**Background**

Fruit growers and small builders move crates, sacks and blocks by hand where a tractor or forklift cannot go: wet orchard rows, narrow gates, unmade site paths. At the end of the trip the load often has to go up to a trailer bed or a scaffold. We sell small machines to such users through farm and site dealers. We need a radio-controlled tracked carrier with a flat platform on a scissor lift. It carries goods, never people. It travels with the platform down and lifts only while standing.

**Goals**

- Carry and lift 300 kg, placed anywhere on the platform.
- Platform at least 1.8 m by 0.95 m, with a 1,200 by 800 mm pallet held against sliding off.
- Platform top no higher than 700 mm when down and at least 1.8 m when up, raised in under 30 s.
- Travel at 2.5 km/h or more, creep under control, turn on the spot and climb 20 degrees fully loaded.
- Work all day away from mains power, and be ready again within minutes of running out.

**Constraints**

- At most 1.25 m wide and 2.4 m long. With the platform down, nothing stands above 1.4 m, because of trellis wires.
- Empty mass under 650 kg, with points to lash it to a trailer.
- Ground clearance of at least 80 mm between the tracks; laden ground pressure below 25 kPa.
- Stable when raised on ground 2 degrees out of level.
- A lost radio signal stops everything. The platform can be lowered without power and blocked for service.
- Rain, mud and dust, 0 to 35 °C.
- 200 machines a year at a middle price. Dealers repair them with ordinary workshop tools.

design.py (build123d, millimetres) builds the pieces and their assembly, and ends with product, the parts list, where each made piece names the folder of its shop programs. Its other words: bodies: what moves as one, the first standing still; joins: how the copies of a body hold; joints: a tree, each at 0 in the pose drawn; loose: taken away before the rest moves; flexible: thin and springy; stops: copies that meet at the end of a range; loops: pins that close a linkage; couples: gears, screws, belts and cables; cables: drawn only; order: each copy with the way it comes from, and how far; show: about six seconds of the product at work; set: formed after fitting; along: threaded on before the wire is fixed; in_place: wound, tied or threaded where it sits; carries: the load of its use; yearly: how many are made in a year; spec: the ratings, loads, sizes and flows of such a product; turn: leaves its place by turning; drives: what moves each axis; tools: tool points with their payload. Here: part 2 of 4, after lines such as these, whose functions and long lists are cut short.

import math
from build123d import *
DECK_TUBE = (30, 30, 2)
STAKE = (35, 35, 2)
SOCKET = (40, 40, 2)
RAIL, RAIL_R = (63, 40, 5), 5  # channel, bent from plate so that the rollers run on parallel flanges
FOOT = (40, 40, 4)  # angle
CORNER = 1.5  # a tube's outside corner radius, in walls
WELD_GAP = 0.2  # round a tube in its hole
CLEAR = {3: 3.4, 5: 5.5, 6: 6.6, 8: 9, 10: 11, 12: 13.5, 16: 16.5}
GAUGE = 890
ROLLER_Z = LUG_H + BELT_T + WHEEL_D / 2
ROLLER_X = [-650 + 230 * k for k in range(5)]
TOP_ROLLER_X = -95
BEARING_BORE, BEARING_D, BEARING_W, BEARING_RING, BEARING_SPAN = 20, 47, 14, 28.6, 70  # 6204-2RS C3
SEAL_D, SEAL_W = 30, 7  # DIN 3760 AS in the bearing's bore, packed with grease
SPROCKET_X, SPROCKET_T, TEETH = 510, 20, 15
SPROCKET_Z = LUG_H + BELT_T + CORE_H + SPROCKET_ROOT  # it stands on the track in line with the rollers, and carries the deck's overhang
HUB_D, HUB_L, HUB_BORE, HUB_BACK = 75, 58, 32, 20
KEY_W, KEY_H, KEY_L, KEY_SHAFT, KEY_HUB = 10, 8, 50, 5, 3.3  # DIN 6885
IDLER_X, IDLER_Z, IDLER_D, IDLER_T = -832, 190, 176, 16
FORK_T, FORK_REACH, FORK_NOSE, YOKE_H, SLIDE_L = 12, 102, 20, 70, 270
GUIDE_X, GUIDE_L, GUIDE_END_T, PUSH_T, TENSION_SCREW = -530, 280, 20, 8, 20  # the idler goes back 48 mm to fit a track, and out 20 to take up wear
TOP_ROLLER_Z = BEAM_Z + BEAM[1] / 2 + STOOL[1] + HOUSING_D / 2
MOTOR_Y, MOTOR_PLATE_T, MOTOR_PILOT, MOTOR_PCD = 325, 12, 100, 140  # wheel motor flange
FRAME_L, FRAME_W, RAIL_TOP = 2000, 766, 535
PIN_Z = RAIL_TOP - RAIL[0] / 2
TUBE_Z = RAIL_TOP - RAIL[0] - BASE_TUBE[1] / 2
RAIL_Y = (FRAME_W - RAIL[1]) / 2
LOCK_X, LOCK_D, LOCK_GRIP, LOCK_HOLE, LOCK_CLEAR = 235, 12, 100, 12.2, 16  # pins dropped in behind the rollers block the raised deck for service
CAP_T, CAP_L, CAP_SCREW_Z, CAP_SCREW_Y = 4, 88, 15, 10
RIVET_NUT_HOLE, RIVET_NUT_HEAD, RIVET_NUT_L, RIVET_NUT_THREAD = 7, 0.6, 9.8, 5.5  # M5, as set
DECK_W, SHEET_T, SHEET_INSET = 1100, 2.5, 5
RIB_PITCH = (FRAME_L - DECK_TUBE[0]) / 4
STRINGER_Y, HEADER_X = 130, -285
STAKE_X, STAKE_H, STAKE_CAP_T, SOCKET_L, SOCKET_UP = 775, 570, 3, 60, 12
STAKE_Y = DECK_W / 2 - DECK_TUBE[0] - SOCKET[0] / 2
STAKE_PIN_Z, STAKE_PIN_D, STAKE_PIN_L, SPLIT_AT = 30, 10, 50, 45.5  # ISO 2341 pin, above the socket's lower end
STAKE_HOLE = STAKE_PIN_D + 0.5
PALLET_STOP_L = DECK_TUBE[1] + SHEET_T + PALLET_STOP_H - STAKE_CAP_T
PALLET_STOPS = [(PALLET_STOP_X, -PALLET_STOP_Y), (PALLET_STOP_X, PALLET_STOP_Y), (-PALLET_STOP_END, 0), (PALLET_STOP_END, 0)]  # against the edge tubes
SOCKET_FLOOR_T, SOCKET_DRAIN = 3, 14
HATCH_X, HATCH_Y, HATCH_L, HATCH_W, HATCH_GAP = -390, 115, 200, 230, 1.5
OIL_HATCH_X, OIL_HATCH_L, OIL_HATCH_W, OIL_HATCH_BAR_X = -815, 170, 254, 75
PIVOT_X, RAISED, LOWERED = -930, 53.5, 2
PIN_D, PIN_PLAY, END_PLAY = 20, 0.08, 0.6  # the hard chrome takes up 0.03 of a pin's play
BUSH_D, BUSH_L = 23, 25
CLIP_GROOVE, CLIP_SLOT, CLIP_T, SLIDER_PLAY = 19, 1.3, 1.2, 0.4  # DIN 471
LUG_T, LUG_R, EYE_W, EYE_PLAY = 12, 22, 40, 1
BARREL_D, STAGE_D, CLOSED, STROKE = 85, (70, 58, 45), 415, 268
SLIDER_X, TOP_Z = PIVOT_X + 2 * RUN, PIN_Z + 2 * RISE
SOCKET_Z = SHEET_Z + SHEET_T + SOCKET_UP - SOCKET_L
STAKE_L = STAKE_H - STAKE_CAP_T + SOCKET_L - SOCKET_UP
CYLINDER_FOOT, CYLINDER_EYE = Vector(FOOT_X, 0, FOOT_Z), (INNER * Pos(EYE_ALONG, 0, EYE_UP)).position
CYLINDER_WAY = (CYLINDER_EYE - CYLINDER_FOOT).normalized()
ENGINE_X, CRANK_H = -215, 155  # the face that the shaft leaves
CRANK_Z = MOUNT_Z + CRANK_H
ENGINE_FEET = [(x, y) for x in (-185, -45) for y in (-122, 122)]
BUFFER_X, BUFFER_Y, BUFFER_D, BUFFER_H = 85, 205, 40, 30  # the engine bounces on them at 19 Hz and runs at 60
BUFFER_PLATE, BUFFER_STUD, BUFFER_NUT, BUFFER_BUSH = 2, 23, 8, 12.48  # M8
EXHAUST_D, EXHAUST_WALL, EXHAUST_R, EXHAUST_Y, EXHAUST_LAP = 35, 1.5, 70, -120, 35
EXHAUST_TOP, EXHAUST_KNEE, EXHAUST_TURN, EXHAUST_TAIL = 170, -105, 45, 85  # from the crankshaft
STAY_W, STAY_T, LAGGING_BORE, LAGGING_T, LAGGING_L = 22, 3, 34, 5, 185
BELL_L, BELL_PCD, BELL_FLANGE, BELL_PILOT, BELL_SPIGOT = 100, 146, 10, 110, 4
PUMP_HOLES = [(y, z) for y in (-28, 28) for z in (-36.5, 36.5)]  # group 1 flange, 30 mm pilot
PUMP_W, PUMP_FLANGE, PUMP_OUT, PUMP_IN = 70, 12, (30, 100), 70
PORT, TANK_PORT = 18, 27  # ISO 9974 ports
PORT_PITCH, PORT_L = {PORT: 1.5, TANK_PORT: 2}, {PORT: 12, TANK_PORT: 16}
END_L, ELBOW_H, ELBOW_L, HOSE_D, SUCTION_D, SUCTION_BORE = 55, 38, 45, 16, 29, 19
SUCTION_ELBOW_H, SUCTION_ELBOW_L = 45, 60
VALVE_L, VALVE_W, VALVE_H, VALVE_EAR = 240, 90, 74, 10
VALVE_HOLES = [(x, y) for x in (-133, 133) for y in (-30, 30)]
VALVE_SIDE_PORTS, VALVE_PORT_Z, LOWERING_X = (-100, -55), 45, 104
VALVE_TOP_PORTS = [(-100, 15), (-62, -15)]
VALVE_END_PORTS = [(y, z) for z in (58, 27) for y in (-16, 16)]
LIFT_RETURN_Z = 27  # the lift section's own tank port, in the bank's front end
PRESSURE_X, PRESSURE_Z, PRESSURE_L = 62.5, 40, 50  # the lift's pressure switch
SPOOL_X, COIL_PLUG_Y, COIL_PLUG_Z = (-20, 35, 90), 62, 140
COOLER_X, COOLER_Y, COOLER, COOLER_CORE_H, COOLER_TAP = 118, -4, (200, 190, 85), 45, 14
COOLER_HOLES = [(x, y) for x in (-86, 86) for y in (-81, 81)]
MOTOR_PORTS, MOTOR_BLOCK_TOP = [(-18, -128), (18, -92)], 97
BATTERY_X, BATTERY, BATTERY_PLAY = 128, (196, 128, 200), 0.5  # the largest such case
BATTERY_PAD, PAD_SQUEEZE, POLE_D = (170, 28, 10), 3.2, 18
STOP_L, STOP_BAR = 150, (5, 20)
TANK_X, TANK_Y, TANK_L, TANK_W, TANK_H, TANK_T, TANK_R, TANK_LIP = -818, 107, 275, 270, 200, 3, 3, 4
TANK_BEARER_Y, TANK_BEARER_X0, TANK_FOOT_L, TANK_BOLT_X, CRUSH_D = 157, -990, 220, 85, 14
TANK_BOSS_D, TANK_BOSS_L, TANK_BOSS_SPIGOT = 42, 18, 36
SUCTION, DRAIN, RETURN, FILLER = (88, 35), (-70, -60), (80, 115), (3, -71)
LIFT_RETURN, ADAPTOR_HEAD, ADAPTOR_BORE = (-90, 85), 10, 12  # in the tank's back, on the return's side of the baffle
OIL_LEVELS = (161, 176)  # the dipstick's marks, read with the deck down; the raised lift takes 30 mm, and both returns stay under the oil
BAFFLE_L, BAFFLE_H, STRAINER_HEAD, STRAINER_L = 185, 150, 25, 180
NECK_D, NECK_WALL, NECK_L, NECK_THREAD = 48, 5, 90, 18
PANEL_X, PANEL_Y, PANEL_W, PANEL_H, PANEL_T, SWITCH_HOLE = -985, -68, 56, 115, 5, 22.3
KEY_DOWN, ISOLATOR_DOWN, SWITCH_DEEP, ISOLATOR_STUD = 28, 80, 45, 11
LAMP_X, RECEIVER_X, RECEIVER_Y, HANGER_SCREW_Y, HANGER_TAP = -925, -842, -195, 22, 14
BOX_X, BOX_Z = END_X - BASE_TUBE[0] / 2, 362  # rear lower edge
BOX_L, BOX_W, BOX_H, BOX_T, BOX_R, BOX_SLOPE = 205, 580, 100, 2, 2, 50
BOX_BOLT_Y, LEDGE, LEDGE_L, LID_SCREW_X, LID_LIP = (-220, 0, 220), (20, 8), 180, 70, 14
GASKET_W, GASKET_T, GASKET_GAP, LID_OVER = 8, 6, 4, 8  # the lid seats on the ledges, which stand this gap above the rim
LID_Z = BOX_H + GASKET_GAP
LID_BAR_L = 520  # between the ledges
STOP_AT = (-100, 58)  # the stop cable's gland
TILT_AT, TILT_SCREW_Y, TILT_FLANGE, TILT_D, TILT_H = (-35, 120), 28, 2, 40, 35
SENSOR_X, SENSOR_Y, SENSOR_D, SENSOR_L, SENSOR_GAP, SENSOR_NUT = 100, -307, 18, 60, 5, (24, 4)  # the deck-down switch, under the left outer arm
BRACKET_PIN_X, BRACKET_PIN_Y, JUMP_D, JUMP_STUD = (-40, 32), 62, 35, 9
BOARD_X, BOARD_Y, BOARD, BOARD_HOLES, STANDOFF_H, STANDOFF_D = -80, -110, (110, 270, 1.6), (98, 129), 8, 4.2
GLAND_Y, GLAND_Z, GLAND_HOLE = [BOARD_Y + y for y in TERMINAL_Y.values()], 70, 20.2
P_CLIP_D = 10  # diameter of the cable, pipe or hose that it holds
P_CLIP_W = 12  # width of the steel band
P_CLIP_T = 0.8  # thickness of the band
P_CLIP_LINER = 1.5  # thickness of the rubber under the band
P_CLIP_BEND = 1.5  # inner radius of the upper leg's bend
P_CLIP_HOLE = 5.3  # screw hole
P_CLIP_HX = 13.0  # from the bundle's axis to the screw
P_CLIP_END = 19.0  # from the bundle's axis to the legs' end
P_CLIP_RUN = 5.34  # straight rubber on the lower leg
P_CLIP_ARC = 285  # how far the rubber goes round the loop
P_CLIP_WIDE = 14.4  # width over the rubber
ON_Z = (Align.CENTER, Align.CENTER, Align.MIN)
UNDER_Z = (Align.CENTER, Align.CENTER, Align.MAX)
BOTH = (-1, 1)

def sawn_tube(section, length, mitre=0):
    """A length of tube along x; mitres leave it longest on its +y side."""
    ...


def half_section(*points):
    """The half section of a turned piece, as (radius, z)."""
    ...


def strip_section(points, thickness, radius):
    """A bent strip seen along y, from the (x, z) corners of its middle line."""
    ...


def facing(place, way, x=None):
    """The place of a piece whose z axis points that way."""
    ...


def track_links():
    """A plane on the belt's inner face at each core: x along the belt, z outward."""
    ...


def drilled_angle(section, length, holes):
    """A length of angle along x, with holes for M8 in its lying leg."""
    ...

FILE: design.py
def make_deck_sheet():
    with BuildPart() as sheet:
        with BuildSketch():
            RectangleRounded(FRAME_L - 2 * SHEET_INSET, DECK_W - 2 * SHEET_INSET, 3)
            with GridLocations(2 * STAKE_X, 2 * STAKE_Y, 2, 2):
                RectangleRounded(SOCKET[0] + WELD_GAP, SOCKET[1] + WELD_GAP, CORNER * SOCKET[2], mode=Mode.SUBTRACT)
            with Locations((HATCH_X, HATCH_Y)):
                RectangleRounded(HATCH_L, HATCH_W, 6, mode=Mode.SUBTRACT)
            with Locations((OIL_HATCH_X, 0)):
                RectangleRounded(OIL_HATCH_L, OIL_HATCH_W, 6, mode=Mode.SUBTRACT)
            with Locations(*PALLET_STOPS):
                RectangleRounded(STAKE[0] + WELD_GAP, STAKE[1] + WELD_GAP, CORNER * STAKE[2], mode=Mode.SUBTRACT)
        extrude(amount=SHEET_T)
    return sheet.part


def make_hatch():
    """Over the fuel filler; it lifts out, and lies flush on the rib in front of it and the header behind."""
    with BuildPart() as hatch:
        with BuildSketch():
            RectangleRounded(HATCH_L - 2 * HATCH_GAP, HATCH_W - 2 * HATCH_GAP, 5)
            with Locations((40 - HATCH_L / 2, 0)):
                SlotOverall(50, 22, rotation=90, mode=Mode.SUBTRACT)  # finger hole
        extrude(amount=SHEET_T)
    return hatch.part


def make_hatch_bar():  # stiffens the hatch and keeps it between rib and header
    with BuildPart() as bar:
        Box(HEADER_X + RIB_PITCH - DECK_TUBE[0] - 2 * HATCH_GAP, *STOP_BAR)
    return bar.part


def make_oil_hatch():
    """Over the oil tank's dipstick; it lies flush on the stringers and is screwed to the bars between them."""
    with BuildPart() as hatch:
        with BuildSketch():
            RectangleRounded(OIL_HATCH_L - 2 * HATCH_GAP, OIL_HATCH_W - 2 * HATCH_GAP, 5)
            with Locations((0, 50 - OIL_HATCH_W / 2)):
                SlotOverall(50, 22, mode=Mode.SUBTRACT)  # finger hole
            with Locations((-OIL_HATCH_BAR_X, 0), (OIL_HATCH_BAR_X, 0)):
                Circle(CLEAR[5] / 2, mode=Mode.SUBTRACT)
        extrude(amount=SHEET_T)
    return hatch.part


def make_oil_hatch_bar():  # welded between the stringers, it carries the hatch and takes its screw
    with BuildPart() as bar:
        Box(2 * STRINGER_Y - DECK_TUBE[0], *LEDGE)
        Hole(5 / 2)
    return bar.part


def make_pallet_stop():  # it goes down through the sheet beside the edge tube, and drains at its lower end
    return sawn_tube(STAKE, PALLET_STOP_L)


def make_stake_socket():
    with BuildPart() as socket:
        add(sawn_tube(SOCKET, SOCKET_L))
        with Locations((STAKE_PIN_Z - SOCKET_L / 2, 0)):
            Hole(STAKE_HOLE / 2)
    return socket.part


def make_socket_floor():  # the stake stands on it with its holes in line
    with BuildPart() as floor:
        with BuildSketch():
            RectangleRounded(SOCKET[0] - 1, SOCKET[1] - 1, 3)
            Circle(SOCKET_DRAIN / 2, mode=Mode.SUBTRACT)
        extrude(amount=SOCKET_FLOOR_T)
    return floor.part


def make_stake():
    with BuildPart() as stake:
        add(sawn_tube(STAKE, STAKE_L))
        with Locations((STAKE_PIN_Z - STAKE_L / 2, 0)):
            Hole(STAKE_HOLE / 2)
    return stake.part


def make_stake_cap():
    with BuildPart() as cap:
        with BuildSketch():
            RectangleRounded(STAKE[0] - 1, STAKE[1] - 1, 3)
        extrude(amount=STAKE_CAP_T)
    return cap.part


# ---------------------------------------------------------------- oil tank: its origin is the middle of its floor, inside
def tank_body_line():
    x, t = (TANK_L - TANK_T) / 2, TANK_T / 2
    return [(-x, TANK_H + TANK_LIP), (-x, -t), (x, -t), (x, TANK_H + TANK_LIP)]


def tank_hood_line():
    x, top = (TANK_W - TANK_T) / 2, TANK_H - TANK_T / 2
    return [(-x, 0), (-x, top), (x, top), (x, 0)]


def make_tank_body():
    """Front, floor and back."""
    with BuildPart() as body:
        extrude(strip_section(tank_body_line(), TANK_T, TANK_R), amount=TANK_W / 2 + TANK_LIP, both=True)
        with BuildSketch(Plane.YZ), Locations(SUCTION, LIFT_RETURN):
            Circle((TANK_BOSS_SPIGOT + WELD_GAP) / 2)
        extrude(amount=TANK_L, mode=Mode.SUBTRACT)
        with Locations(DRAIN):
            Hole((TANK_BOSS_SPIGOT + WELD_GAP) / 2)
    return body.part


def make_tank_hood():
    """Sides and top, standing between the body's walls, a quarter turn to it."""
    with BuildPart() as hood:
        extrude(strip_section(tank_hood_line(), TANK_T, TANK_R), amount=TANK_L / 2 - TANK_T, both=True)
        fillet(hood.edges().filter_by(Axis.X).group_by(Axis.Z)[0], TANK_R)
        with BuildSketch(Plane.YZ), Locations((-RETURN[0], RETURN[1])):
            Circle((TANK_BOSS_SPIGOT + WELD_GAP) / 2)
        extrude(amount=-TANK_W, mode=Mode.SUBTRACT)
        with Locations((FILLER[1], -FILLER[0])):
            Hole(NECK_D / 2 - NECK_WALL)
    return hood.part


def make_tank_foot():
    return drilled_angle(FOOT, TANK_FOOT_L, [(side * TANK_BOLT_X, TANK_BEARER_Y - TANK_W / 2) for side in BOTH])


def make_tank_baffle():  # between return and suction; the oil goes round its front end
    with BuildPart() as baffle:
        with BuildSketch() as outline:
            Rectangle(BAFFLE_L, BAFFLE_H, align=(Align.MAX, Align.MIN))
            chamfer(outline.vertices().group_by(Axis.X)[-1].sort_by(Axis.Y)[0], 10)
        extrude(amount=TANK_T)
    return baffle.part


def make_tank_boss():
    with BuildPart() as boss:
        Cylinder(TANK_BOSS_D / 2, TANK_BOSS_L, align=ON_Z)
        Cylinder(TANK_BOSS_SPIGOT / 2, TANK_T, align=UNDER_Z)
        Hole(TANK_PORT / 2)
    return boss.part


def make_filler_neck():
    with BuildPart() as neck:
        Cylinder(NECK_D / 2, NECK_L, align=ON_Z)
        chamfer(neck.edges().sort_by(Axis.Z)[-1], 1.5)
        Hole(NECK_D / 2 - NECK_WALL)
    return neck.part


# ---------------------------------------------------------------- control box: its origin is the middle of its rear lower edge
def box_line():
    t = BOX_T / 2
    return [(t - BOX_L, BOX_H), (t - BOX_L, BOX_SLOPE + t), (t - BOX_L + BOX_SLOPE, t), (-t, t), (-t, BOX_H)]


BOARD_SCREWS = [(x * BOARD_HOLES[0] / 2, y * BOARD_HOLES[1]) for x in BOTH for y in (-1, 0, 1)]
TILT_SCREWS = [(TILT_AT[0], TILT_AT[1] + side * TILT_SCREW_Y) for side in BOTH]
STANDOFFS = [(BOARD_X + x, BOARD_Y + y) for x, y in BOARD_SCREWS] + TILT_SCREWS


def make_box_tray():
    with BuildPart() as tray:
        extrude(strip_section(box_line(), BOX_T, BOX_R), amount=BOX_W / 2, both=True)
        with BuildSketch(Plane.YZ), Locations(*[(y, TUBE_Z - BOX_Z) for y in BOX_BOLT_Y]):
            Circle(CLEAR[8] / 2)
        extrude(amount=-BOX_T, mode=Mode.SUBTRACT)
        with BuildSketch(Plane.YZ.offset(-BOX_L)), Locations(*[(y, GLAND_Z) for y in GLAND_Y]):
            Circle(GLAND_HOLE / 2)
        extrude(amount=BOX_T, mode=Mode.SUBTRACT)
        with Locations(*STANDOFFS):
            Hole(STANDOFF_D / 2)
    return tray.part


def make_box_end():
    with BuildPart() as end:
        with BuildSketch() as outline:
            Polygon((-BOX_L, BOX_H), (-BOX_L, BOX_SLOPE), (BOX_SLOPE - BOX_L, 0), (0, 0), (0, BOX_H), align=None)
            fillet(outline.vertices().filter_by(lambda v: v.Y < BOX_H - 1), BOX_R + BOX_T)
        extrude(amount=BOX_T)
    return end.part


def make_stop_end():  # the stop button's cable comes in here
    with BuildPart() as end:
        add(make_box_end())
        with Locations(STOP_AT):
            Hole(GLAND_HOLE / 2)
    return end.part


def make_lid_ledge():
    with BuildPart() as ledge:
        Box(LEDGE_L, *LEDGE)
        with GridLocations(2 * LID_SCREW_X, 0, 2, 1):
            Hole(5 / 2)
    return ledge.part


def lid_line():
    x, z = -BOX_L - BOX_R - BOX_T, LID_Z + BOX_T / 2
    return [(x, LID_Z - LID_LIP), (x, z), (-WELD_GAP, z)]


LID_SCREWS = [(-BOX_L / 2 + x * LID_SCREW_X, y * (BOX_W - LEDGE[0]) / 2) for y in BOTH for x in BOTH]


def make_box_lid():
    with BuildPart() as lid:
        extrude(strip_section(lid_line(), BOX_T, BOX_R), amount=BOX_W / 2 + LID_OVER, both=True)
        with Locations(*LID_SCREWS):
            Hole(CLEAR[5] / 2)
    return lid.part


def make_lid_bar():  # stitch-welded under the lid, between its rear screws; it holds the edge that has no lip down on the gasket
    with BuildPart() as bar:
        Box(LID_BAR_L, *STOP_BAR)
    return bar.part


def make_lid_gasket():  # soft closed-cell sponge, ASTM D1056 2A1; the rim presses a third into it
    with BuildPart() as gasket:
        with BuildSketch(), Locations((-BOX_L / 2 - 0.5, 0)):
            RectangleRounded(BOX_L + 0.6, BOX_W + 2 * LID_OVER, 2)
            RectangleRounded(BOX_L - 2 * GASKET_W, BOX_W + 0.4, 1, mode=Mode.SUBTRACT)
        extrude(amount=GASKET_T)
    return gasket.part


def make_relay_board():
    with BuildPart() as board:
        Box(*BOARD, align=ON_Z)
        with Locations(*BOARD_SCREWS):
            Hole(3.2 / 2)
    return board.part


# ---------------------------------------------------------------- standard parts
HEXAGON = {5: (8, 3.5, 4.7), 8: (13, 5.3, 6.8), 10: (16, 6.4, 8.4), 12: (18, 7.5, 10.8), 16: (24, 10, 14.8), 20: (30, 12.5, 10)}  # flats, head, nut (M20: thin)
WASHER = {5: (5.3, 10, 1), 16: (17, 30, 3), 20: (21, 37, 3)}
HEAVY_WASHER = {10: (10.5, 25, 4), 16: (17, 40, 6)}  # DIN 7349


def hexagon(flats, low, high):
    """A hexagon with its corners turned off."""
    r, corner = flats / 2, flats * 0.062
    with BuildPart() as prism:
        with BuildSketch(Plane.XY.offset(low)):
            RegularPolygon(r, 6, major_radius=False)
        extrude(amount=high - low)
        revolve(half_section((0, low), (r - 0.01, low), (1.16 * r, low + corner), (1.16 * r, high - corner), (r - 0.01, high), (0, high)), Axis.Z, mode=Mode.INTERSECT)
    return prism.part


def make_bolt(d, length):
    with BuildPart() as bolt:
        Cylinder(d / 2, length, align=UNDER_Z)
        chamfer(bolt.edges().sort_by(Axis.Z)[0], 0.6)
        add(hexagon(HEXAGON[d][0], 0, HEXAGON[d][1]))
    return bolt.part


def make_nut(d, nylon=True):
    flats, _, height = HEXAGON[d]
    with BuildPart() as nut:
        add(hexagon(flats, 0, height))
        if nylon:
            with Locations((0, 0, height)):
                Cone(0.47 * flats, 0.4 * flats, 0.3 * d, align=ON_Z)
        Hole(d / 2)
    return nut.part


def make_washer(bore, outside, thickness):
    with BuildPart() as washer:
        Cylinder(outside / 2, thickness, align=ON_Z)
        Hole(bore / 2)
    return washer.part


def make_board_screw():
    with BuildPart() as screw:
        Cylinder(2.8, 2.4, align=ON_Z)
        fillet(screw.edges().sort_by(Axis.Z)[-1], 1.2)
        Cylinder(1.5, 6, align=UNDER_Z)
    return screw.part


def make_pump_screw():
    with BuildPart() as screw:
        revolve(half_section((0, -25), (2.4, -25), (3, -24.4), (3, 0), (5, 0), (5, 5.5), (4.5, 6), (0, 6)), Axis.Z)
        with BuildSketch(Plane.XY.offset(6)):
            RegularPolygon(2.5, 6, major_radius=False)
        extrude(amount=-3.3, mode=Mode.SUBTRACT)
    return screw.part


def make_rivet_nut(wall):
    """As set in a wall of that thickness, whose outside is z = 0."""
    r, neck, start = RIVET_NUT_HOLE / 2, 2.8, RIVET_NUT_THREAD - RIVET_NUT_L
    with BuildPart() as nut:
        revolve(half_section((neck, RIVET_NUT_HEAD), (3.95, RIVET_NUT_HEAD), (3.95, 0), (r, 0), (r, -wall), (4.7, -wall), (4.7, -wall - 1.2), (r, -wall - 1.2),
                             (r, -RIVET_NUT_L), (2.5, -RIVET_NUT_L), (2.5, start), (neck, start)), Axis.Z)
    return nut.part


def make_p_clip_band():
    r, b = P_CLIP_D / 2 + P_CLIP_LINER + P_CLIP_T / 2, P_CLIP_BEND + P_CLIP_T / 2  # to the middle of the band: the loop, the upper leg's bend
    zl, zu = r + P_CLIP_T / 2, 1.5 * P_CLIP_T + 0.2
    fall = math.asin((zl - zu - b) / (r + b))
    xb = (r + b) * math.cos(fall)
    deg = math.degrees(fall)
    with BuildPart() as band:
        with BuildLine(Plane.XZ) as path:
            Line((P_CLIP_END, P_CLIP_T / 2), (0, P_CLIP_T / 2))
            CenterArc((0, zl), r, -90, -270 - deg)
            CenterArc((xb, zu + b), b, 180 - deg, 90 + deg)
            Line((xb, zu), (P_CLIP_END, zu))
        with BuildSketch(Plane(origin=(P_CLIP_END, 0, P_CLIP_T / 2), x_dir=(0, 1, 0), z_dir=(-1, 0, 0))):
            Rectangle(P_CLIP_W, P_CLIP_T)
        sweep(path=path.line)
        with Locations((P_CLIP_HX, 0)):
            Cylinder(P_CLIP_HOLE / 2, 10, mode=Mode.SUBTRACT)
        fillet(band.edges().filter_by(Axis.Z).group_by(Axis.X)[-1], 0.4 * P_CLIP_W)  # the legs' rounded ends
    return band.part


def make_p_clip_liner():
    r = P_CLIP_D / 2 + P_CLIP_LINER  # the band's inside
    zl = r + P_CLIP_T
    with BuildPart() as liner:
        with BuildSketch(Plane.YZ) as channel:  # a channel that grips the band's edges
            with Locations((0, (P_CLIP_T + P_CLIP_LINER - 0.8) / 2)):
                Rectangle(P_CLIP_WIDE, P_CLIP_T + P_CLIP_LINER + 0.8)
            with Locations((0, P_CLIP_T / 2)):
                Rectangle(P_CLIP_W + 0.1, P_CLIP_T + 0.1, mode=Mode.SUBTRACT)
            with Locations((0, -0.5)):
                Rectangle(P_CLIP_W - 4, 1.2, mode=Mode.SUBTRACT)
        extrude(amount=P_CLIP_RUN)
        revolve(channel.sketch, axis=Axis((0, 0, zl), (0, 1, 0)), revolution_arc=P_CLIP_ARC)
        split(bisect_by=Plane.XY)  # the screw presses the lips flat on the face below
    return liner.part


def make_weld_nut():
    with BuildPart() as nut:
        add(hexagon(14, 0, 6.5))
        Hole(8 / 2)
    return nut.part


def make_standoff():
    with BuildPart() as standoff:
        Cylinder(STANDOFF_D / 2, STANDOFF_H, align=ON_Z)
        Hole(1.5)
    return standoff.part


def make_bearing_ring(bore, outside):
    with BuildPart() as ring:
        Cylinder(outside / 2, BEARING_W, align=ON_Z)
        Hole(bore / 2)
    return ring.part


def make_shaft_seal():
    """The side toward the dirt lies on z = 0; the lips are drawn as they sit."""
    r, room, w = SEAL_D / 2, (BEARING_D - SEAL_D) / 2, SEAL_W
    ring = [(0.93, 0), (1, 0.1), (1, 0.9), (0.93, 1), (0.76, 1), (0.72, 0.95), (0.72, 0.28)]
    lips = [(0.3, 0.28), (0.25, 0.42), (0.3, 0.56), (0.36, 0.8), (0.3, 0.95), (0.23, 0.95), (0, 0.72), (0.2, 0.28), (0.2, 0.18), (0, 0.1), (0, 0.04), (0.22, 0)]
    with BuildPart() as seal:
        revolve(half_section(*[(r + a * room, b * w) for a, b in ring], *[(r + a * w, b * w) for a, b in lips]), Axis.Z)
    return seal.part


def make_buffer_stud():
    """The plate with the stud lies on z = 0, the tapped one at the buffer's other end."""
    with BuildPart() as stud:
        Cylinder(BUFFER_D / 2 - 0.3, BUFFER_PLATE, align=ON_Z)
        Cylinder(8 / 2, BUFFER_STUD, align=UNDER_Z)
        chamfer(stud.edges().sort_by(Axis.Z)[0], 0.96)
    return stud.part


def make_buffer_rubber():
    with BuildPart() as rubber:
        with Locations((0, 0, BUFFER_H / 2)):
            Cylinder(BUFFER_D / 2, BUFFER_H - 2 * BUFFER_PLATE)
        with Locations((0, 0, BUFFER_H)):
            Cylinder(BUFFER_BUSH / 2 + 0.02, BUFFER_NUT + 1.02, align=UNDER_Z, mode=Mode.SUBTRACT)
    return rubber.part


def make_buffer_foot():
    with BuildPart() as foot:
        with Locations((0, 0, BUFFER_H)):
            Cylinder(BUFFER_D / 2 - 0.3, BUFFER_PLATE, align=UNDER_Z)
            Cylinder(BUFFER_BUSH / 2, BUFFER_NUT + 1, align=UNDER_Z)
            Cylinder(8 / 2, BUFFER_NUT, align=UNDER_Z, mode=Mode.SUBTRACT)
    return foot.part


LOCK_EYE, LOCK_RING_R, LOCK_WIRE = 10.8, 14.85, 2.3


def make_lock_pin():
    """Its shoulder bears on z = 0; a sprung ball near the tip keeps it in."""
    r, tip = LOCK_D / 2, -LOCK_GRIP - 12.5
    with BuildPart() as pin:
        revolve(half_section((0, tip), (r - 1.8, tip), (r, tip + 1.8), (r, 0), (8.5, 0), (8.5, 3), (0, 3)), Axis.Z)
        Box(6, LOCK_D - 1, 14, align=ON_Z)
        with Locations((0, 0, LOCK_EYE)):
            Cylinder(1.7, LOCK_D, rotation=(0, 90, 0), mode=Mode.SUBTRACT)
        with Locations((r - 1.6, 0, -LOCK_GRIP - 2.5)):
            Sphere(2.5)
    return pin.part


def make_lock_ring():
    with BuildPart() as ring:
        with Locations((0, 0, LOCK_EYE + LOCK_RING_R)):
            Torus(LOCK_RING_R, LOCK_WIRE / 2, rotation=(90, 0, 0))
    return ring.part


def make_bush():
    with BuildPart() as bush:
        Cylinder(BUSH_D / 2, BUSH_L, align=ON_Z)
        chamfer(bush.edges().filter_by(GeomType.CIRCLE), 0.4)
        Hole(PIN_D / 2)
    return bush.part


def make_stake_pin():
    with BuildPart() as pin:
        r = STAKE_PIN_D / 2
        revolve(half_section((0, 4), (8, 4), (9, 3), (9, 0), (r, 0), (r, 2 - STAKE_PIN_L), (r - 0.8, -STAKE_PIN_L), (0, -STAKE_PIN_L)), Axis.Z)
        with Locations(Plane.XZ), Locations((0, -SPLIT_AT)):
            Hole(3.2 / 2)
    return pin.part


def make_split_pin():
    """Its eye stands on z = 0, and its legs are bent apart behind the pin."""
    wire, eye = 1.2, 2.8
    with BuildPart() as pin:
        with BuildSketch(Plane.XZ):
            with Locations((0, eye)):
                Circle(eye)
            Rectangle(2 * wire, STAKE_PIN_D + 1, align=(Align.CENTER, Align.MAX))
            Rectangle(2 * wire, eye)
            with Locations((0, -STAKE_PIN_D - 1)):
                for side in BOTH:
                    Rectangle(9, wire, rotation=60 * side - 90, align=(Align.MIN, Align.CENTER))
            with Locations((0, eye)):
                Circle(eye - wire, mode=Mode.SUBTRACT)
        extrude(amount=1, both=True)
    return pin.part


def make_circlip():
    with BuildPart() as clip:
        with BuildSketch():
            with Locations((0, 0.5)):
                Circle(CLIP_GROOVE / 2 + 2.1)
            with Locations((0, -11)):
                RectangleRounded(11.6, 5, 1.5)
            Circle(CLIP_GROOVE / 2, mode=Mode.SUBTRACT)
            Rectangle(3.6, CLIP_GROOVE, align=(Align.CENTER, Align.MAX), mode=Mode.SUBTRACT)
            with Locations((-3.8, -11), (3.8, -11)):
                Circle(1, mode=Mode.SUBTRACT)
        extrude(amount=CLIP_T)
    return clip.part


def make_key():
    with BuildPart() as key:
        with BuildSketch():
            SlotOverall(KEY_L, KEY_W)
        extrude(amount=KEY_H)
    return key.part


# ---------------------------------------------------------------- diesel engine: the origin is where the crankshaft leaves the case
ALONG_X = (0, 90, 0)
BELL_HOLES = [(y * BELL_PCD / 8**0.5, z * BELL_PCD / 8**0.5) for y in BOTH for z in BOTH]
HEAD = Vector(-120, -10, 250)  # the middle of the cylinder head
EARTH_STUD, STARTER_STUD, ENGINE_PLUG = Vector(-110, -120, -45), Vector(-100, -165, 95), Vector(-60, -125, 140)
EXHAUST_X = BELL_FLANGE + STAY_T + EXHAUST_D / 2


def make_crankcase():
    with BuildPart() as case:
        with Locations((-117, 0, -20)):
            Box(216, 210, 230)
        fillet(case.edges().filter_by(Axis.X), 45)
        with Locations((-115, 0, -CRANK_H)):
            Box(180, 280, 22, align=ON_Z)  # feet
        with BuildSketch(Plane.YZ):
            Circle(84)
        extrude(amount=-10)
        with Locations((HEAD.X, HEAD.Y, 90)):
            Cylinder(48, 140, align=ON_Z)
            with Locations(*[(0, 0, 20 + 14 * k) for k in range(9)]):
                Box(130, 128, 4)  # cooling fins
        with Locations(HEAD):
            Box(130, 130, 50)
        with BuildSketch(Plane.XY.offset(HEAD.Z + 25)), Locations((HEAD.X, HEAD.Y)):
            RectangleRounded(100, 84, 20)
        extrude(amount=30, taper=12)  # rocker cover
        for x in (-25, 20):
            add(Pos(HEAD + (x, 0, 55)) * hexagon(10, 0, 4))
        with Locations(HEAD + (-50, -14, 40)):
            Cylinder(5, 16, rotation=ALONG_X)
            with Locations((-6, 16, 0)):
                Box(4, 44, 10)  # decompression lever
        with Locations(HEAD + (0, 54, 25)):
            Cylinder(9, 14, align=ON_Z)  # injector
        with BuildLine():
            FilletPolyline(HEAD + (0, 54, 35), HEAD + (0, 54, 54), HEAD + (85, 54, 54), (HEAD.X + 85, HEAD.Y + 54, 90), radius=14)
        with BuildSketch(Plane(HEAD + (0, 54, 35))):
            Circle(2.5)
        sweep()  # its pipe from the fuel pump
        with Locations(ENGINE_PLUG + (0, 20, 0)):
            Box(36, 70, 30)  # fuel stop solenoid, with the engine's plug
        with Locations(EARTH_STUD + (0, 10, 0)):
            Cylinder(6, 20, rotation=(90, 0, 0))
        for d, depth in ((30.1, 60), (BELL_PILOT + 0.05, BELL_SPIGOT + 1)):
            with BuildSketch(Plane.YZ):
                Circle(d / 2)
            extrude(amount=-depth, mode=Mode.SUBTRACT)
        with BuildSketch(Plane.YZ), Locations(*BELL_HOLES):
            Circle(8 / 2)
        extrude(amount=-20, mode=Mode.SUBTRACT)
        with Locations(*[(x, y, -CRANK_H) for x, y in ENGINE_FEET]):
            Cylinder(10 / 2, 22, align=ON_Z, mode=Mode.SUBTRACT)
    return case.part


def make_fan_cover():
    with BuildPart() as cover:
        with BuildSketch(Plane.YZ.offset(-225)) as scroll:
            Circle(148)
            with Locations((-55, 80)):
                RectangleRounded(170, 150, 30)
        extrude(amount=-90)
        fillet(cover.faces().sort_by(Axis.X)[0].edges(), 18)
    return cover.part


def make_recoil_starter():
    with BuildPart() as recoil:
        with BuildSketch(Plane.YZ.offset(-315)):
            Circle(100)
        extrude(amount=-45, taper=15)
        with BuildSketch(Plane.YZ.offset(-360)), PolarLocations(64, 18):
            SlotOverall(34, 9)
        extrude(amount=8, mode=Mode.SUBTRACT)  # air slots
        with Locations(Location((-338, -78, 78), (45, 0, 0))):
            Cylinder(7, 40)
            with Locations((0, 0, 22)):
                Cylinder(9, 70, rotation=(90, 0, 0))  # handle
    return recoil.part


def make_air_cleaner():
    x, y = -355, 10
    with BuildPart() as cleaner:
        revolve(half_section((0, 160), (50, 160), (58, 170), (58, 208), (62, 208), (62, 216), (56, 216), (56, 258), (60, 258), (60, 264), (46, 264), (46, 274),
                             (60, 274), (60, 294), (46, 306), (6, 306), (6, 318), (0, 318)).moved(Pos(x, y)), Axis((x, y, 0), (0, 0, 1)))
        with Locations((x, y, 319)):
            Box(28, 5, 8)  # wing nut
        with BuildSketch(Plane.YZ.offset(HEAD.X - 65)), Locations((y, HEAD.Z - 10)):
            Circle(15)
        extrude(amount=x - HEAD.X + 65)
    return cleaner.part


def make_fuel_tank():
    with BuildPart() as tank:
        with Locations((-110, 141, 219)):
            Box(250, 142, 158)
        fillet(tank.edges(), 26)
        with Locations((-110, 141, 205)):
            Box(256, 146, 4)  # seam
        with GridLocations(120, 0, 2, 1), Locations((-110, 58, 95)):
            Box(30, 4, 60, align=ON_Z)
            with Locations((0, 22, 56)):
                Box(30, 48, 6)  # brackets
    return tank.part


def make_fuel_cap():
    with BuildPart() as cap:
        Cylinder(34, 22, align=ON_Z)
        fillet(cap.edges().sort_by(Axis.Z)[-1], 6)
        with PolarLocations(37, 8):
            Cylinder(6, 22, align=ON_Z, mode=Mode.SUBTRACT)
    return cap.part


def make_silencer():
    """With its perforated heat guard, its end caps' rolled seams and an outlet that points down."""
    x, y, z, r, length, bore = -135, -150, 235, 62, 260, EXHAUST_D / 2 - EXHAUST_WALL
    outlet = Vector(x + length / 2 - 10, EXHAUST_Y, z - 20)
    with BuildPart() as silencer:
        with Locations((x, y, z)):
            Cylinder(r - 6, length, rotation=ALONG_X)
        fillet(silencer.edges().filter_by(GeomType.CIRCLE), 8)
        with Locations((x, y, z)):
            Cylinder(r, length - 28, rotation=ALONG_X)
            with GridLocations(length - 18, 0, 2, 1):
                Cylinder(r - 2, 4, rotation=ALONG_X)
        holes = [Pos(-235 + 40 * k + 20 * (row % 2), y, z) * Rot(30 * row - 30, 0, 0) * Pos(0, 0, r) for row in range(6) for k in range(6 - row % 2)]
        with Locations(*holes):
            Cylinder(8, 14, mode=Mode.SUBTRACT)
        with BuildSketch(Plane.XZ.offset(65 - HEAD.Y)), Locations((HEAD.X, HEAD.Z - 4)):
            Circle(17)
        extrude(amount=30)
        with BuildLine():
            FilletPolyline(outlet, (EXHAUST_X, EXHAUST_Y, outlet.Z), (EXHAUST_X, EXHAUST_Y, EXHAUST_TOP - EXHAUST_LAP), radius=30)
        with BuildSketch(Plane(outlet, z_dir=(1, 0, 0))):
            Circle(bore - 0.1)
            Circle(bore - 1.6, mode=Mode.SUBTRACT)
        sweep()
    return silencer.part


def exhaust_line():
    """Down between the floor plates, then back and down under the machine."""
    turn = math.radians(EXHAUST_TURN)
    return [(0, 0, EXHAUST_TOP), (0, 0, EXHAUST_KNEE), (EXHAUST_TAIL * math.sin(turn), 0, EXHAUST_KNEE - EXHAUST_TAIL * math.cos(turn))]


def make_exhaust_pipe():
    with BuildPart() as pipe:
        with BuildLine():
            FilletPolyline(*exhaust_line(), radius=EXHAUST_R)
        with BuildSketch(Plane.XY.offset(EXHAUST_TOP)):
            Circle(EXHAUST_D / 2)
            Circle(EXHAUST_D / 2 - EXHAUST_WALL, mode=Mode.SUBTRACT)
        sweep()
    return pipe.part


def make_exhaust_stay():  # from a bell bolt, which is the origin, to the pipe, so that the pipe moves with the engine
    with BuildPart() as stay:
        with BuildSketch():
            SlotCenterPoint(((EXHAUST_Y - BELL_HOLES[0][0]) / 2, 0), (0, 0), STAY_W)
            Circle(CLEAR[8] / 2, mode=Mode.SUBTRACT)
        extrude(amount=STAY_T)
    return stay.part


def make_exhaust_clamp():
    with BuildPart() as clamp:
        Cylinder(EXHAUST_D / 2 + 1.5, 20, align=UNDER_Z)
        with Locations((EXHAUST_D / 2 + 5, 0, -10)):
            Box(12, 24, 16)
        add(facing((EXHAUST_D / 2 + 6, -12, -10), (0, -1, 0)) * hexagon(10, 0, 5))
        Hole(EXHAUST_D / 2)
    return clamp.part


def make_exhaust_lagging():  # between stay and clamp, where cables and hoses pass
    with BuildPart() as lagging:
        Cylinder(LAGGING_BORE / 2 + LAGGING_T, LAGGING_L, align=ON_Z)
        Hole(LAGGING_BORE / 2)
    return lagging.part


def make_starter_motor():
    with BuildPart() as starter:
        with Locations((-150, -150, 30)):
            Cylinder(40, 150, rotation=ALONG_X)
            with Locations((-60, 30, 0)):
                Box(24, 30, 40)
        with Locations(STARTER_STUD + (-65, 0, -8)):
            Cylinder(24, 100, rotation=ALONG_X)  # solenoid
        with Locations(STARTER_STUD + (-10, 0, 0)):
            Cylinder(5, 20, rotation=ALONG_X)
    return starter.part


def keyed_section(d, key_w, key_out):
    with BuildSketch(Plane.YZ) as section:
        Circle(d / 2)
        Rectangle(key_w, d / 2 + key_out, align=(Align.CENTER, Align.MIN))
    return section.sketch


def make_crankshaft():
    with BuildPart() as shaft:
        with Locations((-23.95, 0, 0)):
            Cylinder(15, 71.9, rotation=ALONG_X)
        extrude(keyed_section(25, 8, 3).moved(Pos(12, 0, 0)), amount=38)
    return shaft.part


def make_coupling():
    with BuildPart() as coupling:
        with Locations((51, 0, 0)):
            Cylinder(27.5, 78, rotation=ALONG_X)
        extrude(keyed_section(25.02, 8.02, 3.3), amount=52, mode=Mode.SUBTRACT)
        extrude(keyed_section(12.02, 4.02, 1.8).moved(Pos(BELL_L, 0, 0)), amount=-36, mode=Mode.SUBTRACT)
    return coupling.part


def make_bell_housing():
    with BuildPart() as bell:
        for d, length in ((168, BELL_FLANGE), (112, BELL_L), (BELL_PILOT, -BELL_SPIGOT)):
            with BuildSketch(Plane.YZ):
                Circle(d / 2)
            extrude(amount=length)
        for d, length in ((76, -BELL_SPIGOT), (76, BELL_L - 8), (30.05, BELL_L)):
            with BuildSketch(Plane.YZ):
                Circle(d / 2)
            extrude(amount=length, mode=Mode.SUBTRACT)
        with BuildSketch(Plane.YZ), Locations(*BELL_HOLES):
            Circle(CLEAR[8] / 2)
        extrude(amount=BELL_FLANGE, mode=Mode.SUBTRACT)
        with BuildSketch(Plane.YZ.offset(BELL_L)), Locations(*PUMP_HOLES):
            Circle(6 / 2)
        extrude(amount=-18, mode=Mode.SUBTRACT)
    return bell.part

# ---------------------------------------------------------------- hydraulic units; a port is its place, the way it faces and its thread
PUMP_PORTS = [*[((x, -PUMP_W / 2, 0), (0, -1, 0), PORT) for x in PUMP_OUT], ((PUMP_IN, PUMP_W / 2, 0), (0, 1, 0), TANK_PORT)]
VALVE_PORTS = [*[((x, VALVE_W / 2, VALVE_PORT_Z), (0, 1, 0), PORT) for x in VALVE_SIDE_PORTS], *[((VALVE_L / 2, y, z), (1, 0, 0), PORT) for y, z in VALVE_END_PORTS],
               *[((x, y, VALVE_H), (0, 0, 1), PORT) for x, y in VALVE_TOP_PORTS],
               ((-VALVE_L / 2, 0, LIFT_RETURN_Z), (-1, 0, 0), PORT)]  # return and lift, the motors, the pump's two sections, the lift's return
COOLER_PORTS = [((x, -COOLER[1] / 2, z), (0, -1, 0), PORT) for x, z in ((-48, 20), (52, 65))]
DRIVE_PORTS = [((x, MOTOR_BLOCK_TOP, z), (0, 1, 0), PORT) for x, z in MOTOR_PORTS]
BARREL_PORTS = [((0, -72, 75), (0, -1, 0), PORT)]
FILTER_AT = 63
FILTER_PORTS = [((40, 0, FILTER_AT), (1, 0, 0), PORT)]
STRAINER_PORTS = [((0, 0, STRAINER_HEAD), (0, 0, 1), TANK_PORT)]
ADAPTOR_PORTS = [((0, 0, ADAPTOR_HEAD), (0, 0, 1), PORT)]


def port_holes(ports):
    return [Solid.make_cylinder(d / 2, PORT_L[d] + 3, Plane(at, z_dir=-Vector(way))) for at, way, d in ports]


def make_pump():  # the origin is the middle of its flange
    with BuildPart() as pump:
        for w, h, start, length in ((76, 96, 0, PUMP_FLANGE), (PUMP_W, 60, PUMP_FLANGE, 128)):
            with BuildSketch(Plane.YZ.offset(start)):
                RectangleRounded(w, h, 9)
            extrude(amount=length)
        with Locations((-3, 0, 0)):
            Cylinder(15, 6, rotation=ALONG_X)
        with BuildSketch(Plane.YZ), Locations(*PUMP_HOLES):
            Circle(CLEAR[6] / 2)
        extrude(amount=PUMP_FLANGE, mode=Mode.SUBTRACT)
        with Locations((5, 0, 0)):
            Cylinder(16.1 / 2, 30, rotation=ALONG_X, mode=Mode.SUBTRACT)
        add(port_holes(PUMP_PORTS), mode=Mode.SUBTRACT)
    return pump.part


def make_pump_shaft():
    with BuildPart() as shaft:
        with Locations((4.95, 0, 0)):
            Cylinder(8, 29.9, rotation=ALONG_X)
        extrude(keyed_section(12, 4, 1.5).moved(Pos(-10, 0, 0)), amount=-24)
    return shaft.part


def make_valve_bank():
    """Manifold with a bypass compensator and relief for each pump section, the lift's flow control and load-holding valve, and three spool valves on it."""
    with BuildPart() as bank:
        Box(VALVE_L, VALVE_W, VALVE_H, align=ON_Z)
        Box(VALVE_L + 48, VALVE_W, VALVE_EAR, align=ON_Z)
        with Locations(*VALVE_HOLES):
            Hole(CLEAR[8] / 2)
        for x in SPOOL_X:
            with Locations((x, 0, VALVE_H)):
                Box(46, 68, 48, align=ON_Z)
                with Locations((0, 0, 24)):
                    Cylinder(21, 180, rotation=(90, 0, 0))  # coils
                    Cylinder(11, 204, rotation=(90, 0, 0))
            with Locations(*[(x, side * COIL_PLUG_Y, COIL_PLUG_Z) for side in BOTH]):
                Box(28, 28, 28, align=UNDER_Z)  # EN 175301-803 plugs
        add(facing((LOWERING_X, VALVE_W / 2, VALVE_PORT_Z), (0, 1, 0), (0, 0, 1)) * hexagon(24, 0, 34))  # manual lowering valve
        for x in (-95, -55):
            add(facing((x, -VALVE_W / 2, 40), (0, -1, 0)) * hexagon(24, 0, 34))  # relief valves
        add(facing((PRESSURE_X, -VALVE_W / 2, PRESSURE_Z), (0, -1, 0)) * hexagon(24, 0, PRESSURE_L))  # pressure switch
        add(port_holes(VALVE_PORTS), mode=Mode.SUBTRACT)
    return bank.part


def make_oil_cooler():  # it lies on z = 0 and its fan blows down through the core
    length, width, height = COOLER
    with BuildPart() as cooler:
        Box(length, width, COOLER_CORE_H, align=ON_Z)
        with Locations((0, -width / 2)):
            Box(length, 20, height, align=(Align.CENTER, Align.MIN, Align.MIN))  # header tank
        with Locations((0, 10, COOLER_CORE_H)):
            Cylinder(82, height - COOLER_CORE_H, align=ON_Z)  # fan and guard
        with BuildSketch(Plane.XY.offset(height)), Locations((0, 10)), PolarLocations(55, 24):
            SlotOverall(44, 6)
        extrude(amount=-20, mode=Mode.SUBTRACT)
        with Locations(*COOLER_HOLES):
            Cylinder(8 / 2, COOLER_TAP, align=ON_Z, mode=Mode.SUBTRACT)
        add(port_holes(COOLER_PORTS), mode=Mode.SUBTRACT)
    return cooler.part


MOTOR_NOSE, MOTOR_SHOULDER = GAUGE / 2 - HUB_BACK - MOTOR_Y - 5, GAUGE / 2 - HUB_BACK - MOTOR_Y
MOTOR_FLANGE, SHAFT_END, KEY_AT = 16, MOTOR_SHOULDER + HUB_L - 2, MOTOR_SHOULDER + HUB_L / 2 - 1


def make_motor_case():
    """Orbital wheel motor: its flange bears on z = 0, the disc brake lies behind it, the counterbalance block is on its +y side."""
    with BuildPart() as case:
        revolve(half_section((0, -170), (46, -170), (52, -164), (52, -140), (49, -140), (49, -105), (52, -105), (52, -66), (57, -66), (57, 0), (MOTOR_PILOT / 2, 0),
                             (MOTOR_PILOT / 2, MOTOR_PLATE_T + 2), (44, 30), (44, MOTOR_NOSE), (20.05, MOTOR_NOSE), (20.05, 20), (0, 20)), Axis.Z)
        with BuildSketch():
            RectangleRounded(130, 130, 16)
            with PolarLocations(MOTOR_PCD / 2, 4, 45):
                Circle(CLEAR[12] / 2, mode=Mode.SUBTRACT)
        extrude(amount=-MOTOR_FLANGE)
        with BuildSketch(Plane.XZ.offset(-MOTOR_BLOCK_TOP)), Locations((0, -110)):
            RectangleRounded(72, 76, 6)
        extrude(amount=MOTOR_BLOCK_TOP - 30)
        with BuildLine():
            FilletPolyline((0, 80, -75), (0, 80, -40), (0, 50, -40), radius=12)
        with BuildSketch(Plane.XY.offset(-75)), Locations((0, 80)):
            Circle(4)
        sweep()  # a shuttle valve in the block lifts the brake through this pipe
        with PolarLocations(36, 7):
            add(hexagon(13, -177, -170))
        add(port_holes(DRIVE_PORTS), mode=Mode.SUBTRACT)
    return case.part


def make_motor_shaft():
    r = HUB_BORE / 2 - 0.01
    with BuildPart() as shaft:
        revolve(half_section((0, 21), (20, 21), (20, MOTOR_SHOULDER), (r, MOTOR_SHOULDER), (r, SHAFT_END - 1), (r - 1, SHAFT_END), (5, SHAFT_END), (5, SHAFT_END - 24), (0, SHAFT_END - 24)), Axis.Z)
        with BuildSketch(Plane((HUB_BORE / 2 - KEY_SHAFT, 0, KEY_AT), x_dir=(0, 0, 1), z_dir=(1, 0, 0))):
            SlotOverall(KEY_L, KEY_W)
        extrude(amount=KEY_H, mode=Mode.SUBTRACT)
    return shaft.part


def make_cylinder_barrel():
    """Telescopic cylinder: the foot pin is the origin, the stages run out along z."""
    r, top = BARREL_D / 2, CLOSED - 48
    with BuildPart() as barrel:
        revolve(half_section((0, 32), (r - 6, 32), (r, 38), (r, top), (STAGE_D[0] / 2 + 0.05, top), (STAGE_D[0] / 2 + 0.05, 46), (0, 46)), Axis.Z)
        with BuildSketch(Plane.XZ):
            Circle(24)
            Rectangle(48, 34, align=(Align.CENTER, Align.MIN))
            Circle(PIN_D / 2, mode=Mode.SUBTRACT)
        extrude(amount=EYE_W / 2, both=True)
        add(facing(BARREL_PORTS[0][0], (0, 1, 0)) * hexagon(30, 0, 34))  # hose-burst valve
        add(port_holes(BARREL_PORTS), mode=Mode.SUBTRACT)
    return barrel.part


def make_cylinder_stage(k):
    r, bore, top = STAGE_D[k] / 2, STAGE_D[k + 1] / 2 + 0.05, CLOSED - 40 + 8 * k
    with BuildPart() as stage:
        revolve(half_section((bore, 48), (r, 48), (r, top - 2), (r - 2, top), (bore, top)), Axis.Z)
    return stage.part


def make_cylinder_rod():
    with BuildPart() as rod:
        with Locations((0, 0, 48)):
            Cylinder(STAGE_D[2] / 2, CLOSED - 48 - 26, align=ON_Z)
        with BuildSketch(Plane.XZ), Locations((0, CLOSED)):
            Circle(20)
            Rectangle(32, 28, align=(Align.CENTER, Align.MAX))
            Circle(PIN_D / 2, mode=Mode.SUBTRACT)
        extrude(amount=EYE_W / 2, both=True)
    return rod.part


def hose_nut():
    with BuildPart() as nut:
        Cylinder(PORT / 2, PORT_L[PORT], align=UNDER_Z)
        add(hexagon(24, 0, 8))
        add(hexagon(22, 10, 24))
        Cylinder(8, 24, align=ON_Z)
    return nut.part


def make_hose_end():
    with BuildPart() as end:
        add(hose_nut())
        with Locations((0, 0, 24)):
            Cylinder(10, END_L - 24, align=ON_Z)  # ferrule
        Hole(4)
    return end.part


def make_hose_elbow():
    with BuildPart() as elbow:
        add(hose_nut())
        with BuildLine(Plane.XZ):
            FilletPolyline((0, 20), (0, ELBOW_H), (20, ELBOW_H), radius=12)
        with BuildSketch(Plane.XY.offset(20)):
            Circle(7)
        sweep()
        with BuildSketch(Plane.YZ.offset(16)), Locations((0, ELBOW_H)):
            Circle(10)
        extrude(amount=ELBOW_L - 16)  # ferrule
        with BuildLine(Plane.XZ):
            FilletPolyline((0, -PORT_L[PORT]), (0, ELBOW_H), (ELBOW_L, ELBOW_H), radius=12)
        with BuildSketch(Plane.XY.offset(-PORT_L[PORT])):
            Circle(4)
        sweep(mode=Mode.SUBTRACT)
    return elbow.part


def make_suction_end():
    with BuildPart() as end:
        Cylinder(TANK_PORT / 2, PORT_L[TANK_PORT], align=UNDER_Z)
        add(hexagon(32, 0, 10))
        Cylinder(SUCTION_D / 2 + 1, END_L, align=ON_Z)
        Hole(SUCTION_BORE / 2)
    return end.part


def make_suction_elbow():
    with BuildPart() as elbow:
        Cylinder(TANK_PORT / 2, PORT_L[TANK_PORT], align=UNDER_Z)
        add(hexagon(32, 0, 18))
        with BuildSketch(Plane.YZ.offset(24)), Locations((0, SUCTION_ELBOW_H)):
            Circle(SUCTION_D / 2 + 1)
        extrude(amount=SUCTION_ELBOW_L - 24)  # ferrule
        for d, mode in ((SUCTION_BORE + 5, Mode.ADD), (SUCTION_BORE, Mode.SUBTRACT)):
            with BuildLine(Plane.XZ):
                FilletPolyline((0, -PORT_L[TANK_PORT]), (0, SUCTION_ELBOW_H), (SUCTION_ELBOW_L, SUCTION_ELBOW_H), radius=22)
            with BuildSketch(Plane.XY.offset(-PORT_L[TANK_PORT])):
                Circle(d / 2)
            sweep(mode=mode)
    return elbow.part


def make_suction_strainer():  # it screws into the tank from outside; the mesh over its windows isn't drawn
    with BuildPart() as strainer:
        add(hexagon(36, 0, STRAINER_HEAD))
        Cylinder(TANK_PORT / 2, PORT_L[TANK_PORT], align=UNDER_Z)
        Cylinder(12, STRAINER_L, align=UNDER_Z)
        with Locations((0, 0, 3 - STRAINER_L)):
            Cylinder(21 / 2, STRAINER_L + STRAINER_HEAD, align=ON_Z, mode=Mode.SUBTRACT)
        with Locations(*[(0, 0, -55 - 48 * k) for k in range(3)]):
            Box(21, 30, 42, mode=Mode.SUBTRACT)
        add(port_holes(STRAINER_PORTS), mode=Mode.SUBTRACT)
    return strainer.part


def make_drain_plug():
    with BuildPart() as plug:
        Cylinder(TANK_PORT / 2, PORT_L[TANK_PORT], align=UNDER_Z)
        add(hexagon(32, 0, 9))
    return plug.part


def make_tank_adaptor():  # takes the hose elbow of the lift's return
    with BuildPart() as adaptor:
        Cylinder(TANK_PORT / 2, PORT_L[TANK_PORT], align=UNDER_Z)
        add(hexagon(32, 0, ADAPTOR_HEAD))
        Hole(ADAPTOR_BORE / 2)
        add(port_holes(ADAPTOR_PORTS), mode=Mode.SUBTRACT)
    return adaptor.part


def make_return_filter():
    """Its nipple screws in along -z; the can hangs toward -y."""
    with BuildPart() as unit:
        Cylinder(TANK_PORT / 2, PORT_L[TANK_PORT], align=UNDER_Z)
        add(hexagon(32, 0, FILTER_AT - 37))
        with BuildSketch(Plane.XZ), Locations((0, FILTER_AT)):
            RectangleRounded(80, 76, 14)
        extrude(amount=20, both=True)
        with BuildSketch(Plane.XZ.offset(20)), Locations((0, FILTER_AT)):
            Circle(38)
        extrude(amount=90)
        fillet(unit.edges().sort_by(Axis.Y)[0], 10)
        add(port_holes(FILTER_PORTS), mode=Mode.SUBTRACT)
    return unit.part


def make_filler_cap():
    """Its seal bears on the neck's end at z = 0; the dipstick has a ring at each level."""
    floor = -TANK_H - NECK_L
    with BuildPart() as cap:
        revolve(half_section((0, 0), (NECK_D / 2, 0), (NECK_D / 2, -14), (29, -14), (29, 14), (24, 20), (0, 20)), Axis.Z)
        with PolarLocations(31, 10):
            Cylinder(4, 60, mode=Mode.SUBTRACT)
        Cylinder(2.5, -floor - OIL_LEVELS[0] + 20, align=UNDER_Z)
        with Locations(*[(0, 0, floor + level) for level in OIL_LEVELS]):
            Cylinder(3.5, 1.5)
    return cap.part


# ---------------------------------------------------------------- electric units
POLES = [Vector(side * 72, -38, BATTERY[2] + 18) for side in BOTH]


def make_battery():
    with BuildPart() as battery:
        Box(*BATTERY, align=ON_Z)
        fillet(battery.edges(), 5)
        with Locations(*POLES):
            Cylinder(POLE_D / 2, 18, align=UNDER_Z)
    return battery.part


CLAMP_H, CLAMP_LUG, FUSE_BLOCK, FUSE_OUT = 14, 26, (92, 32, 34), 75


def make_battery_clamp():  # on the minus post, whose top is the origin
    with BuildPart() as clamp:
        with BuildSketch():
            Circle(15)
            Rectangle(CLAMP_LUG, 14, align=(Align.MIN, Align.CENTER))
            Circle(POLE_D / 2, mode=Mode.SUBTRACT)
        extrude(amount=-CLAMP_H)
    return clamp.part


def make_battery_fuse():  # on the plus post, with its cover on
    with BuildPart() as block:
        with Locations((FUSE_BLOCK[0] / 2 - FUSE_OUT, 0, -CLAMP_H)):
            Box(*FUSE_BLOCK, align=ON_Z)
        fillet(block.edges().filter_by(Axis.Z), 4)
        Cylinder(POLE_D / 2, CLAMP_H, align=UNDER_Z, mode=Mode.SUBTRACT)
    return block.part


def make_panel_nut(d=22):
    """The ring nut of a panel switch or socket, on z = 0."""
    with BuildPart() as nut:
        Cylinder(d / 2 + 3.5, 6, align=ON_Z)
        with PolarLocations(d / 2 + 3.5, 12):
            Cylinder(1.4, 6, align=ON_Z, mode=Mode.SUBTRACT)
        Hole(d / 2)
    return nut.part


def make_key_switch():
    """Its bezel bears on the panel at z = 0."""
    with BuildPart() as switch:
        revolve(half_section((0, -SWITCH_DEEP), (10, -SWITCH_DEEP), (10, -13), (11, -13), (11, 0), (15, 0), (15, 7), (13, 9), (0, 9)), Axis.Z)
        with BuildSketch(Plane.YZ), Locations((0, 19)):
            RectangleRounded(22, 24, 6)
        extrude(amount=1, both=True)  # key
        with Locations((0, -11, 27)):
            Torus(12, 0.9)  # its ring
        with BuildSketch(Plane.XY.offset(27)), Locations((0, -31)):
            RectangleRounded(22, 22, 8)
            Rectangle(7, 34, align=(Align.CENTER, Align.MAX))
        extrude(amount=1, both=True)  # spare key
    return switch.part


def make_isolator():
    """It stands behind the panel, whose front is z = 0, with two M8 studs at its back."""
    with BuildPart() as isolator:
        with BuildSketch(Plane.XY.offset(-PANEL_T)):
            RectangleRounded(44, 44, 6)
        extrude(amount=-30)
        with Locations((0, 0, -SWITCH_DEEP)), GridLocations(2 * ISOLATOR_STUD, 0, 2, 1):
            Cylinder(4, 14, align=ON_Z)
        Cylinder(22 / 2, 16)
        with BuildSketch(Plane.YZ), Locations((0, 14)):
            RectangleRounded(20, 20, 5)
        extrude(amount=3, both=True)  # knob
    return isolator.part


def make_stop_button():
    with BuildPart() as button:
        revolve(half_section((0, -SWITCH_DEEP), (10, -SWITCH_DEEP), (10, -13), (11, -13), (11, 0), (15, 0), (15, 11), (9, 11), (9, 20), (20, 20), (20, 39), (0, 39)), Axis.Z)
        fillet(button.edges().sort_by(Axis.Z)[-1], 9)
    return button.part


def make_lowering_knob():  # pulled, it opens the lowering valve through its cable; a spring shuts it
    with BuildPart() as knob:
        revolve(half_section((0, -SWITCH_DEEP), (5, -SWITCH_DEEP), (5, -13), (11, -13), (11, 0), (14, 0), (14, 4), (5, 4), (5, 24), (17, 27), (17, 36), (0, 36)), Axis.Z)
        fillet(knob.edges().sort_by(Axis.Z)[-1], 4)
    return knob.part


def make_jump_socket():  # with its cap on, and two studs at its back
    r = JUMP_D / 2
    with BuildPart() as socket:
        revolve(half_section((0, -33), (r - 1, -33), (r - 1, -13), (r, -13), (r, 0), (r + 4, 0), (r + 4, 18), (r + 1, 21), (0, 21)), Axis.Z)
        with Locations((0, 0, -SWITCH_DEEP)), GridLocations(2 * JUMP_STUD, 0, 2, 1):
            Cylinder(4, 14, align=ON_Z)
    return socket.part


def make_deck_switch():  # its face is z = 0
    with BuildPart() as switch:
        Cylinder(SENSOR_D / 2, SENSOR_L, align=UNDER_Z)
        chamfer(switch.edges().filter_by(GeomType.CIRCLE), 0.6)
    return switch.part


def make_deck_switch_nut():
    with BuildPart() as nut:
        add(hexagon(SENSOR_NUT[0], 0, SENSOR_NUT[1]))
        Hole(SENSOR_D / 2)
    return nut.part


def make_tilt_switch():
    with BuildPart() as switch:
        with BuildSketch():
            RectangleRounded(TILT_D, 2 * TILT_SCREW_Y + 12, 6)
            with GridLocations(0, 2 * TILT_SCREW_Y, 1, 2):
                Circle(CLEAR[3] / 2, mode=Mode.SUBTRACT)
        extrude(amount=TILT_FLANGE)
        Cylinder(TILT_D / 2 - 1, TILT_H, align=ON_Z)
    return switch.part


def make_gland():
    with BuildPart() as gland:
        Cylinder(10, 9, align=UNDER_Z)
        add(hexagon(25, 0, 17))
        with Locations((0, 0, 17)):
            Cone(12, 8.5, 10, align=ON_Z)
        Hole(6.25)
    return gland.part


def make_gland_nut():
    with BuildPart() as nut:
        add(hexagon(26, 0, 5))
        Hole(10)
    return nut.part


def make_work_lamp():
    """It hangs from z = 0 and shines toward -x."""
    with BuildPart() as lamp:
        with BuildSketch(Plane.YZ), Locations((0, -52)):
            RectangleRounded(116, 70, 10)
        extrude(amount=15, both=True)
        with Locations(*[(20, 14 * k, -52) for k in range(-3, 4) if k]):
            Box(10, 3, 56)  # fins
        Box(24, 60, 18, align=UNDER_Z)
        with GridLocations(0, 2 * HANGER_SCREW_Y, 1, 2):
            Cylinder(5 / 2, HANGER_TAP, align=UNDER_Z, mode=Mode.SUBTRACT)
    return lamp.part


def make_lamp_lens():
    """Its ribs fan out from the boss of the screw that holds it."""
    with BuildPart() as lens:
        with BuildSketch(Plane.YZ.offset(-15)), Locations((0, -52)):
            RectangleRounded(104, 58, 7)
        extrude(amount=-3)
        with BuildSketch(Plane.YZ.offset(-18)):
            with Locations((0, -30)):
                Circle(7)
                with PolarLocations(0, 5, 205, 130, endpoint=True):
                    Rectangle(80, 2.5, align=(Align.MIN, Align.CENTER))
            with Locations((0, -52)):
                RectangleRounded(100, 54, 5, mode=Mode.INTERSECT)
        extrude(amount=-2)
    return lens.part


def make_lamp_screw():
    with BuildPart() as screw:
        add(facing((-20, 0, -30), (-1, 0, 0)) * hexagon(10, 0, 4))
    return screw.part


def make_receiver():
    """It hangs from z = 0, with a stub aerial under it."""
    with BuildPart() as receiver:
        Box(45, 65, 100, align=UNDER_Z)
        fillet(receiver.edges().filter_by(Axis.Z), 8)
        with Locations((0, 18, -100)):
            Cylinder(4, 24, align=UNDER_Z)
        with GridLocations(0, 2 * HANGER_SCREW_Y, 1, 2):
            Cylinder(5 / 2, HANGER_TAP, align=UNDER_Z, mode=Mode.SUBTRACT)
    return receiver.part


# ---------------------------------------------------------------- places
X, Y, Z = Vector(1, 0, 0), Vector(0, 1, 0), Vector(0, 0, 1)
FLIP = Rot(180, 0, 0)
ACROSS, UPRIGHT = Rot(0, 0, 90), Rot(0, -90, 0)  # for a tube
SIDEWAYS = Rot(90, 0, 0)  # for a plate: x stays, y goes up, its thickness lies toward -y
TRACK_Y = [side * GAUGE / 2 for side in BOTH]
ROLLERS = [Vector(x, y, z) for y in TRACK_Y for x, z in [*[(x, ROLLER_Z) for x in ROLLER_X], (TOP_ROLLER_X, TOP_ROLLER_Z)]]
IDLERS = [Vector(IDLER_X, y, IDLER_Z) for y in TRACK_Y]
MOTORS = [facing((SPROCKET_X, side * MOTOR_Y, SPROCKET_Z), Y * side, X * -side) for side in BOTH]
SPROCKET_WAY = track_links()[0].z_dir  # a gap between teeth lies on the first core
SHAFTS = [facing(motor.position, Y * side, SPROCKET_WAY) for motor, side in zip(MOTORS, BOTH)]
YOKE_X = IDLER_X + FORK_REACH
PUSH_X = YOKE_X + FORK_T + SLIDE_L
GUIDE_END_X = GUIDE_X + GUIDE_L / 2
HINGES = [Vector(PIVOT_X, 0, z) for z in (PIN_Z, TOP_Z)]
SLIDERS = [Vector(SLIDER_X, 0, z) for z in (PIN_Z, TOP_Z)]
CYLINDER = facing(CYLINDER_FOOT, CYLINDER_WAY, Y.cross(CYLINDER_WAY))
CAPS = [facing((FRAME_L / 2 + RIVET_NUT_HEAD, side * RAIL_Y, z + up * (RAIL[0] / 2 + CAP_SCREW_Z)), X, Y * -up) for z, up in ((PIN_Z, -1), (TOP_Z, 1)) for side in BOTH]
STAKES = [Vector(x * STAKE_X, y * STAKE_Y, SOCKET_Z) for x in BOTH for y in BOTH]
ENGINE = Pos(ENGINE_X, 0, CRANK_Z)
BELL = ENGINE * Rot(-90, 0, 0)  # a quarter turn, so that the pump's outlets face up
PUMP = BELL * Pos(BELL_L, 0, 0)
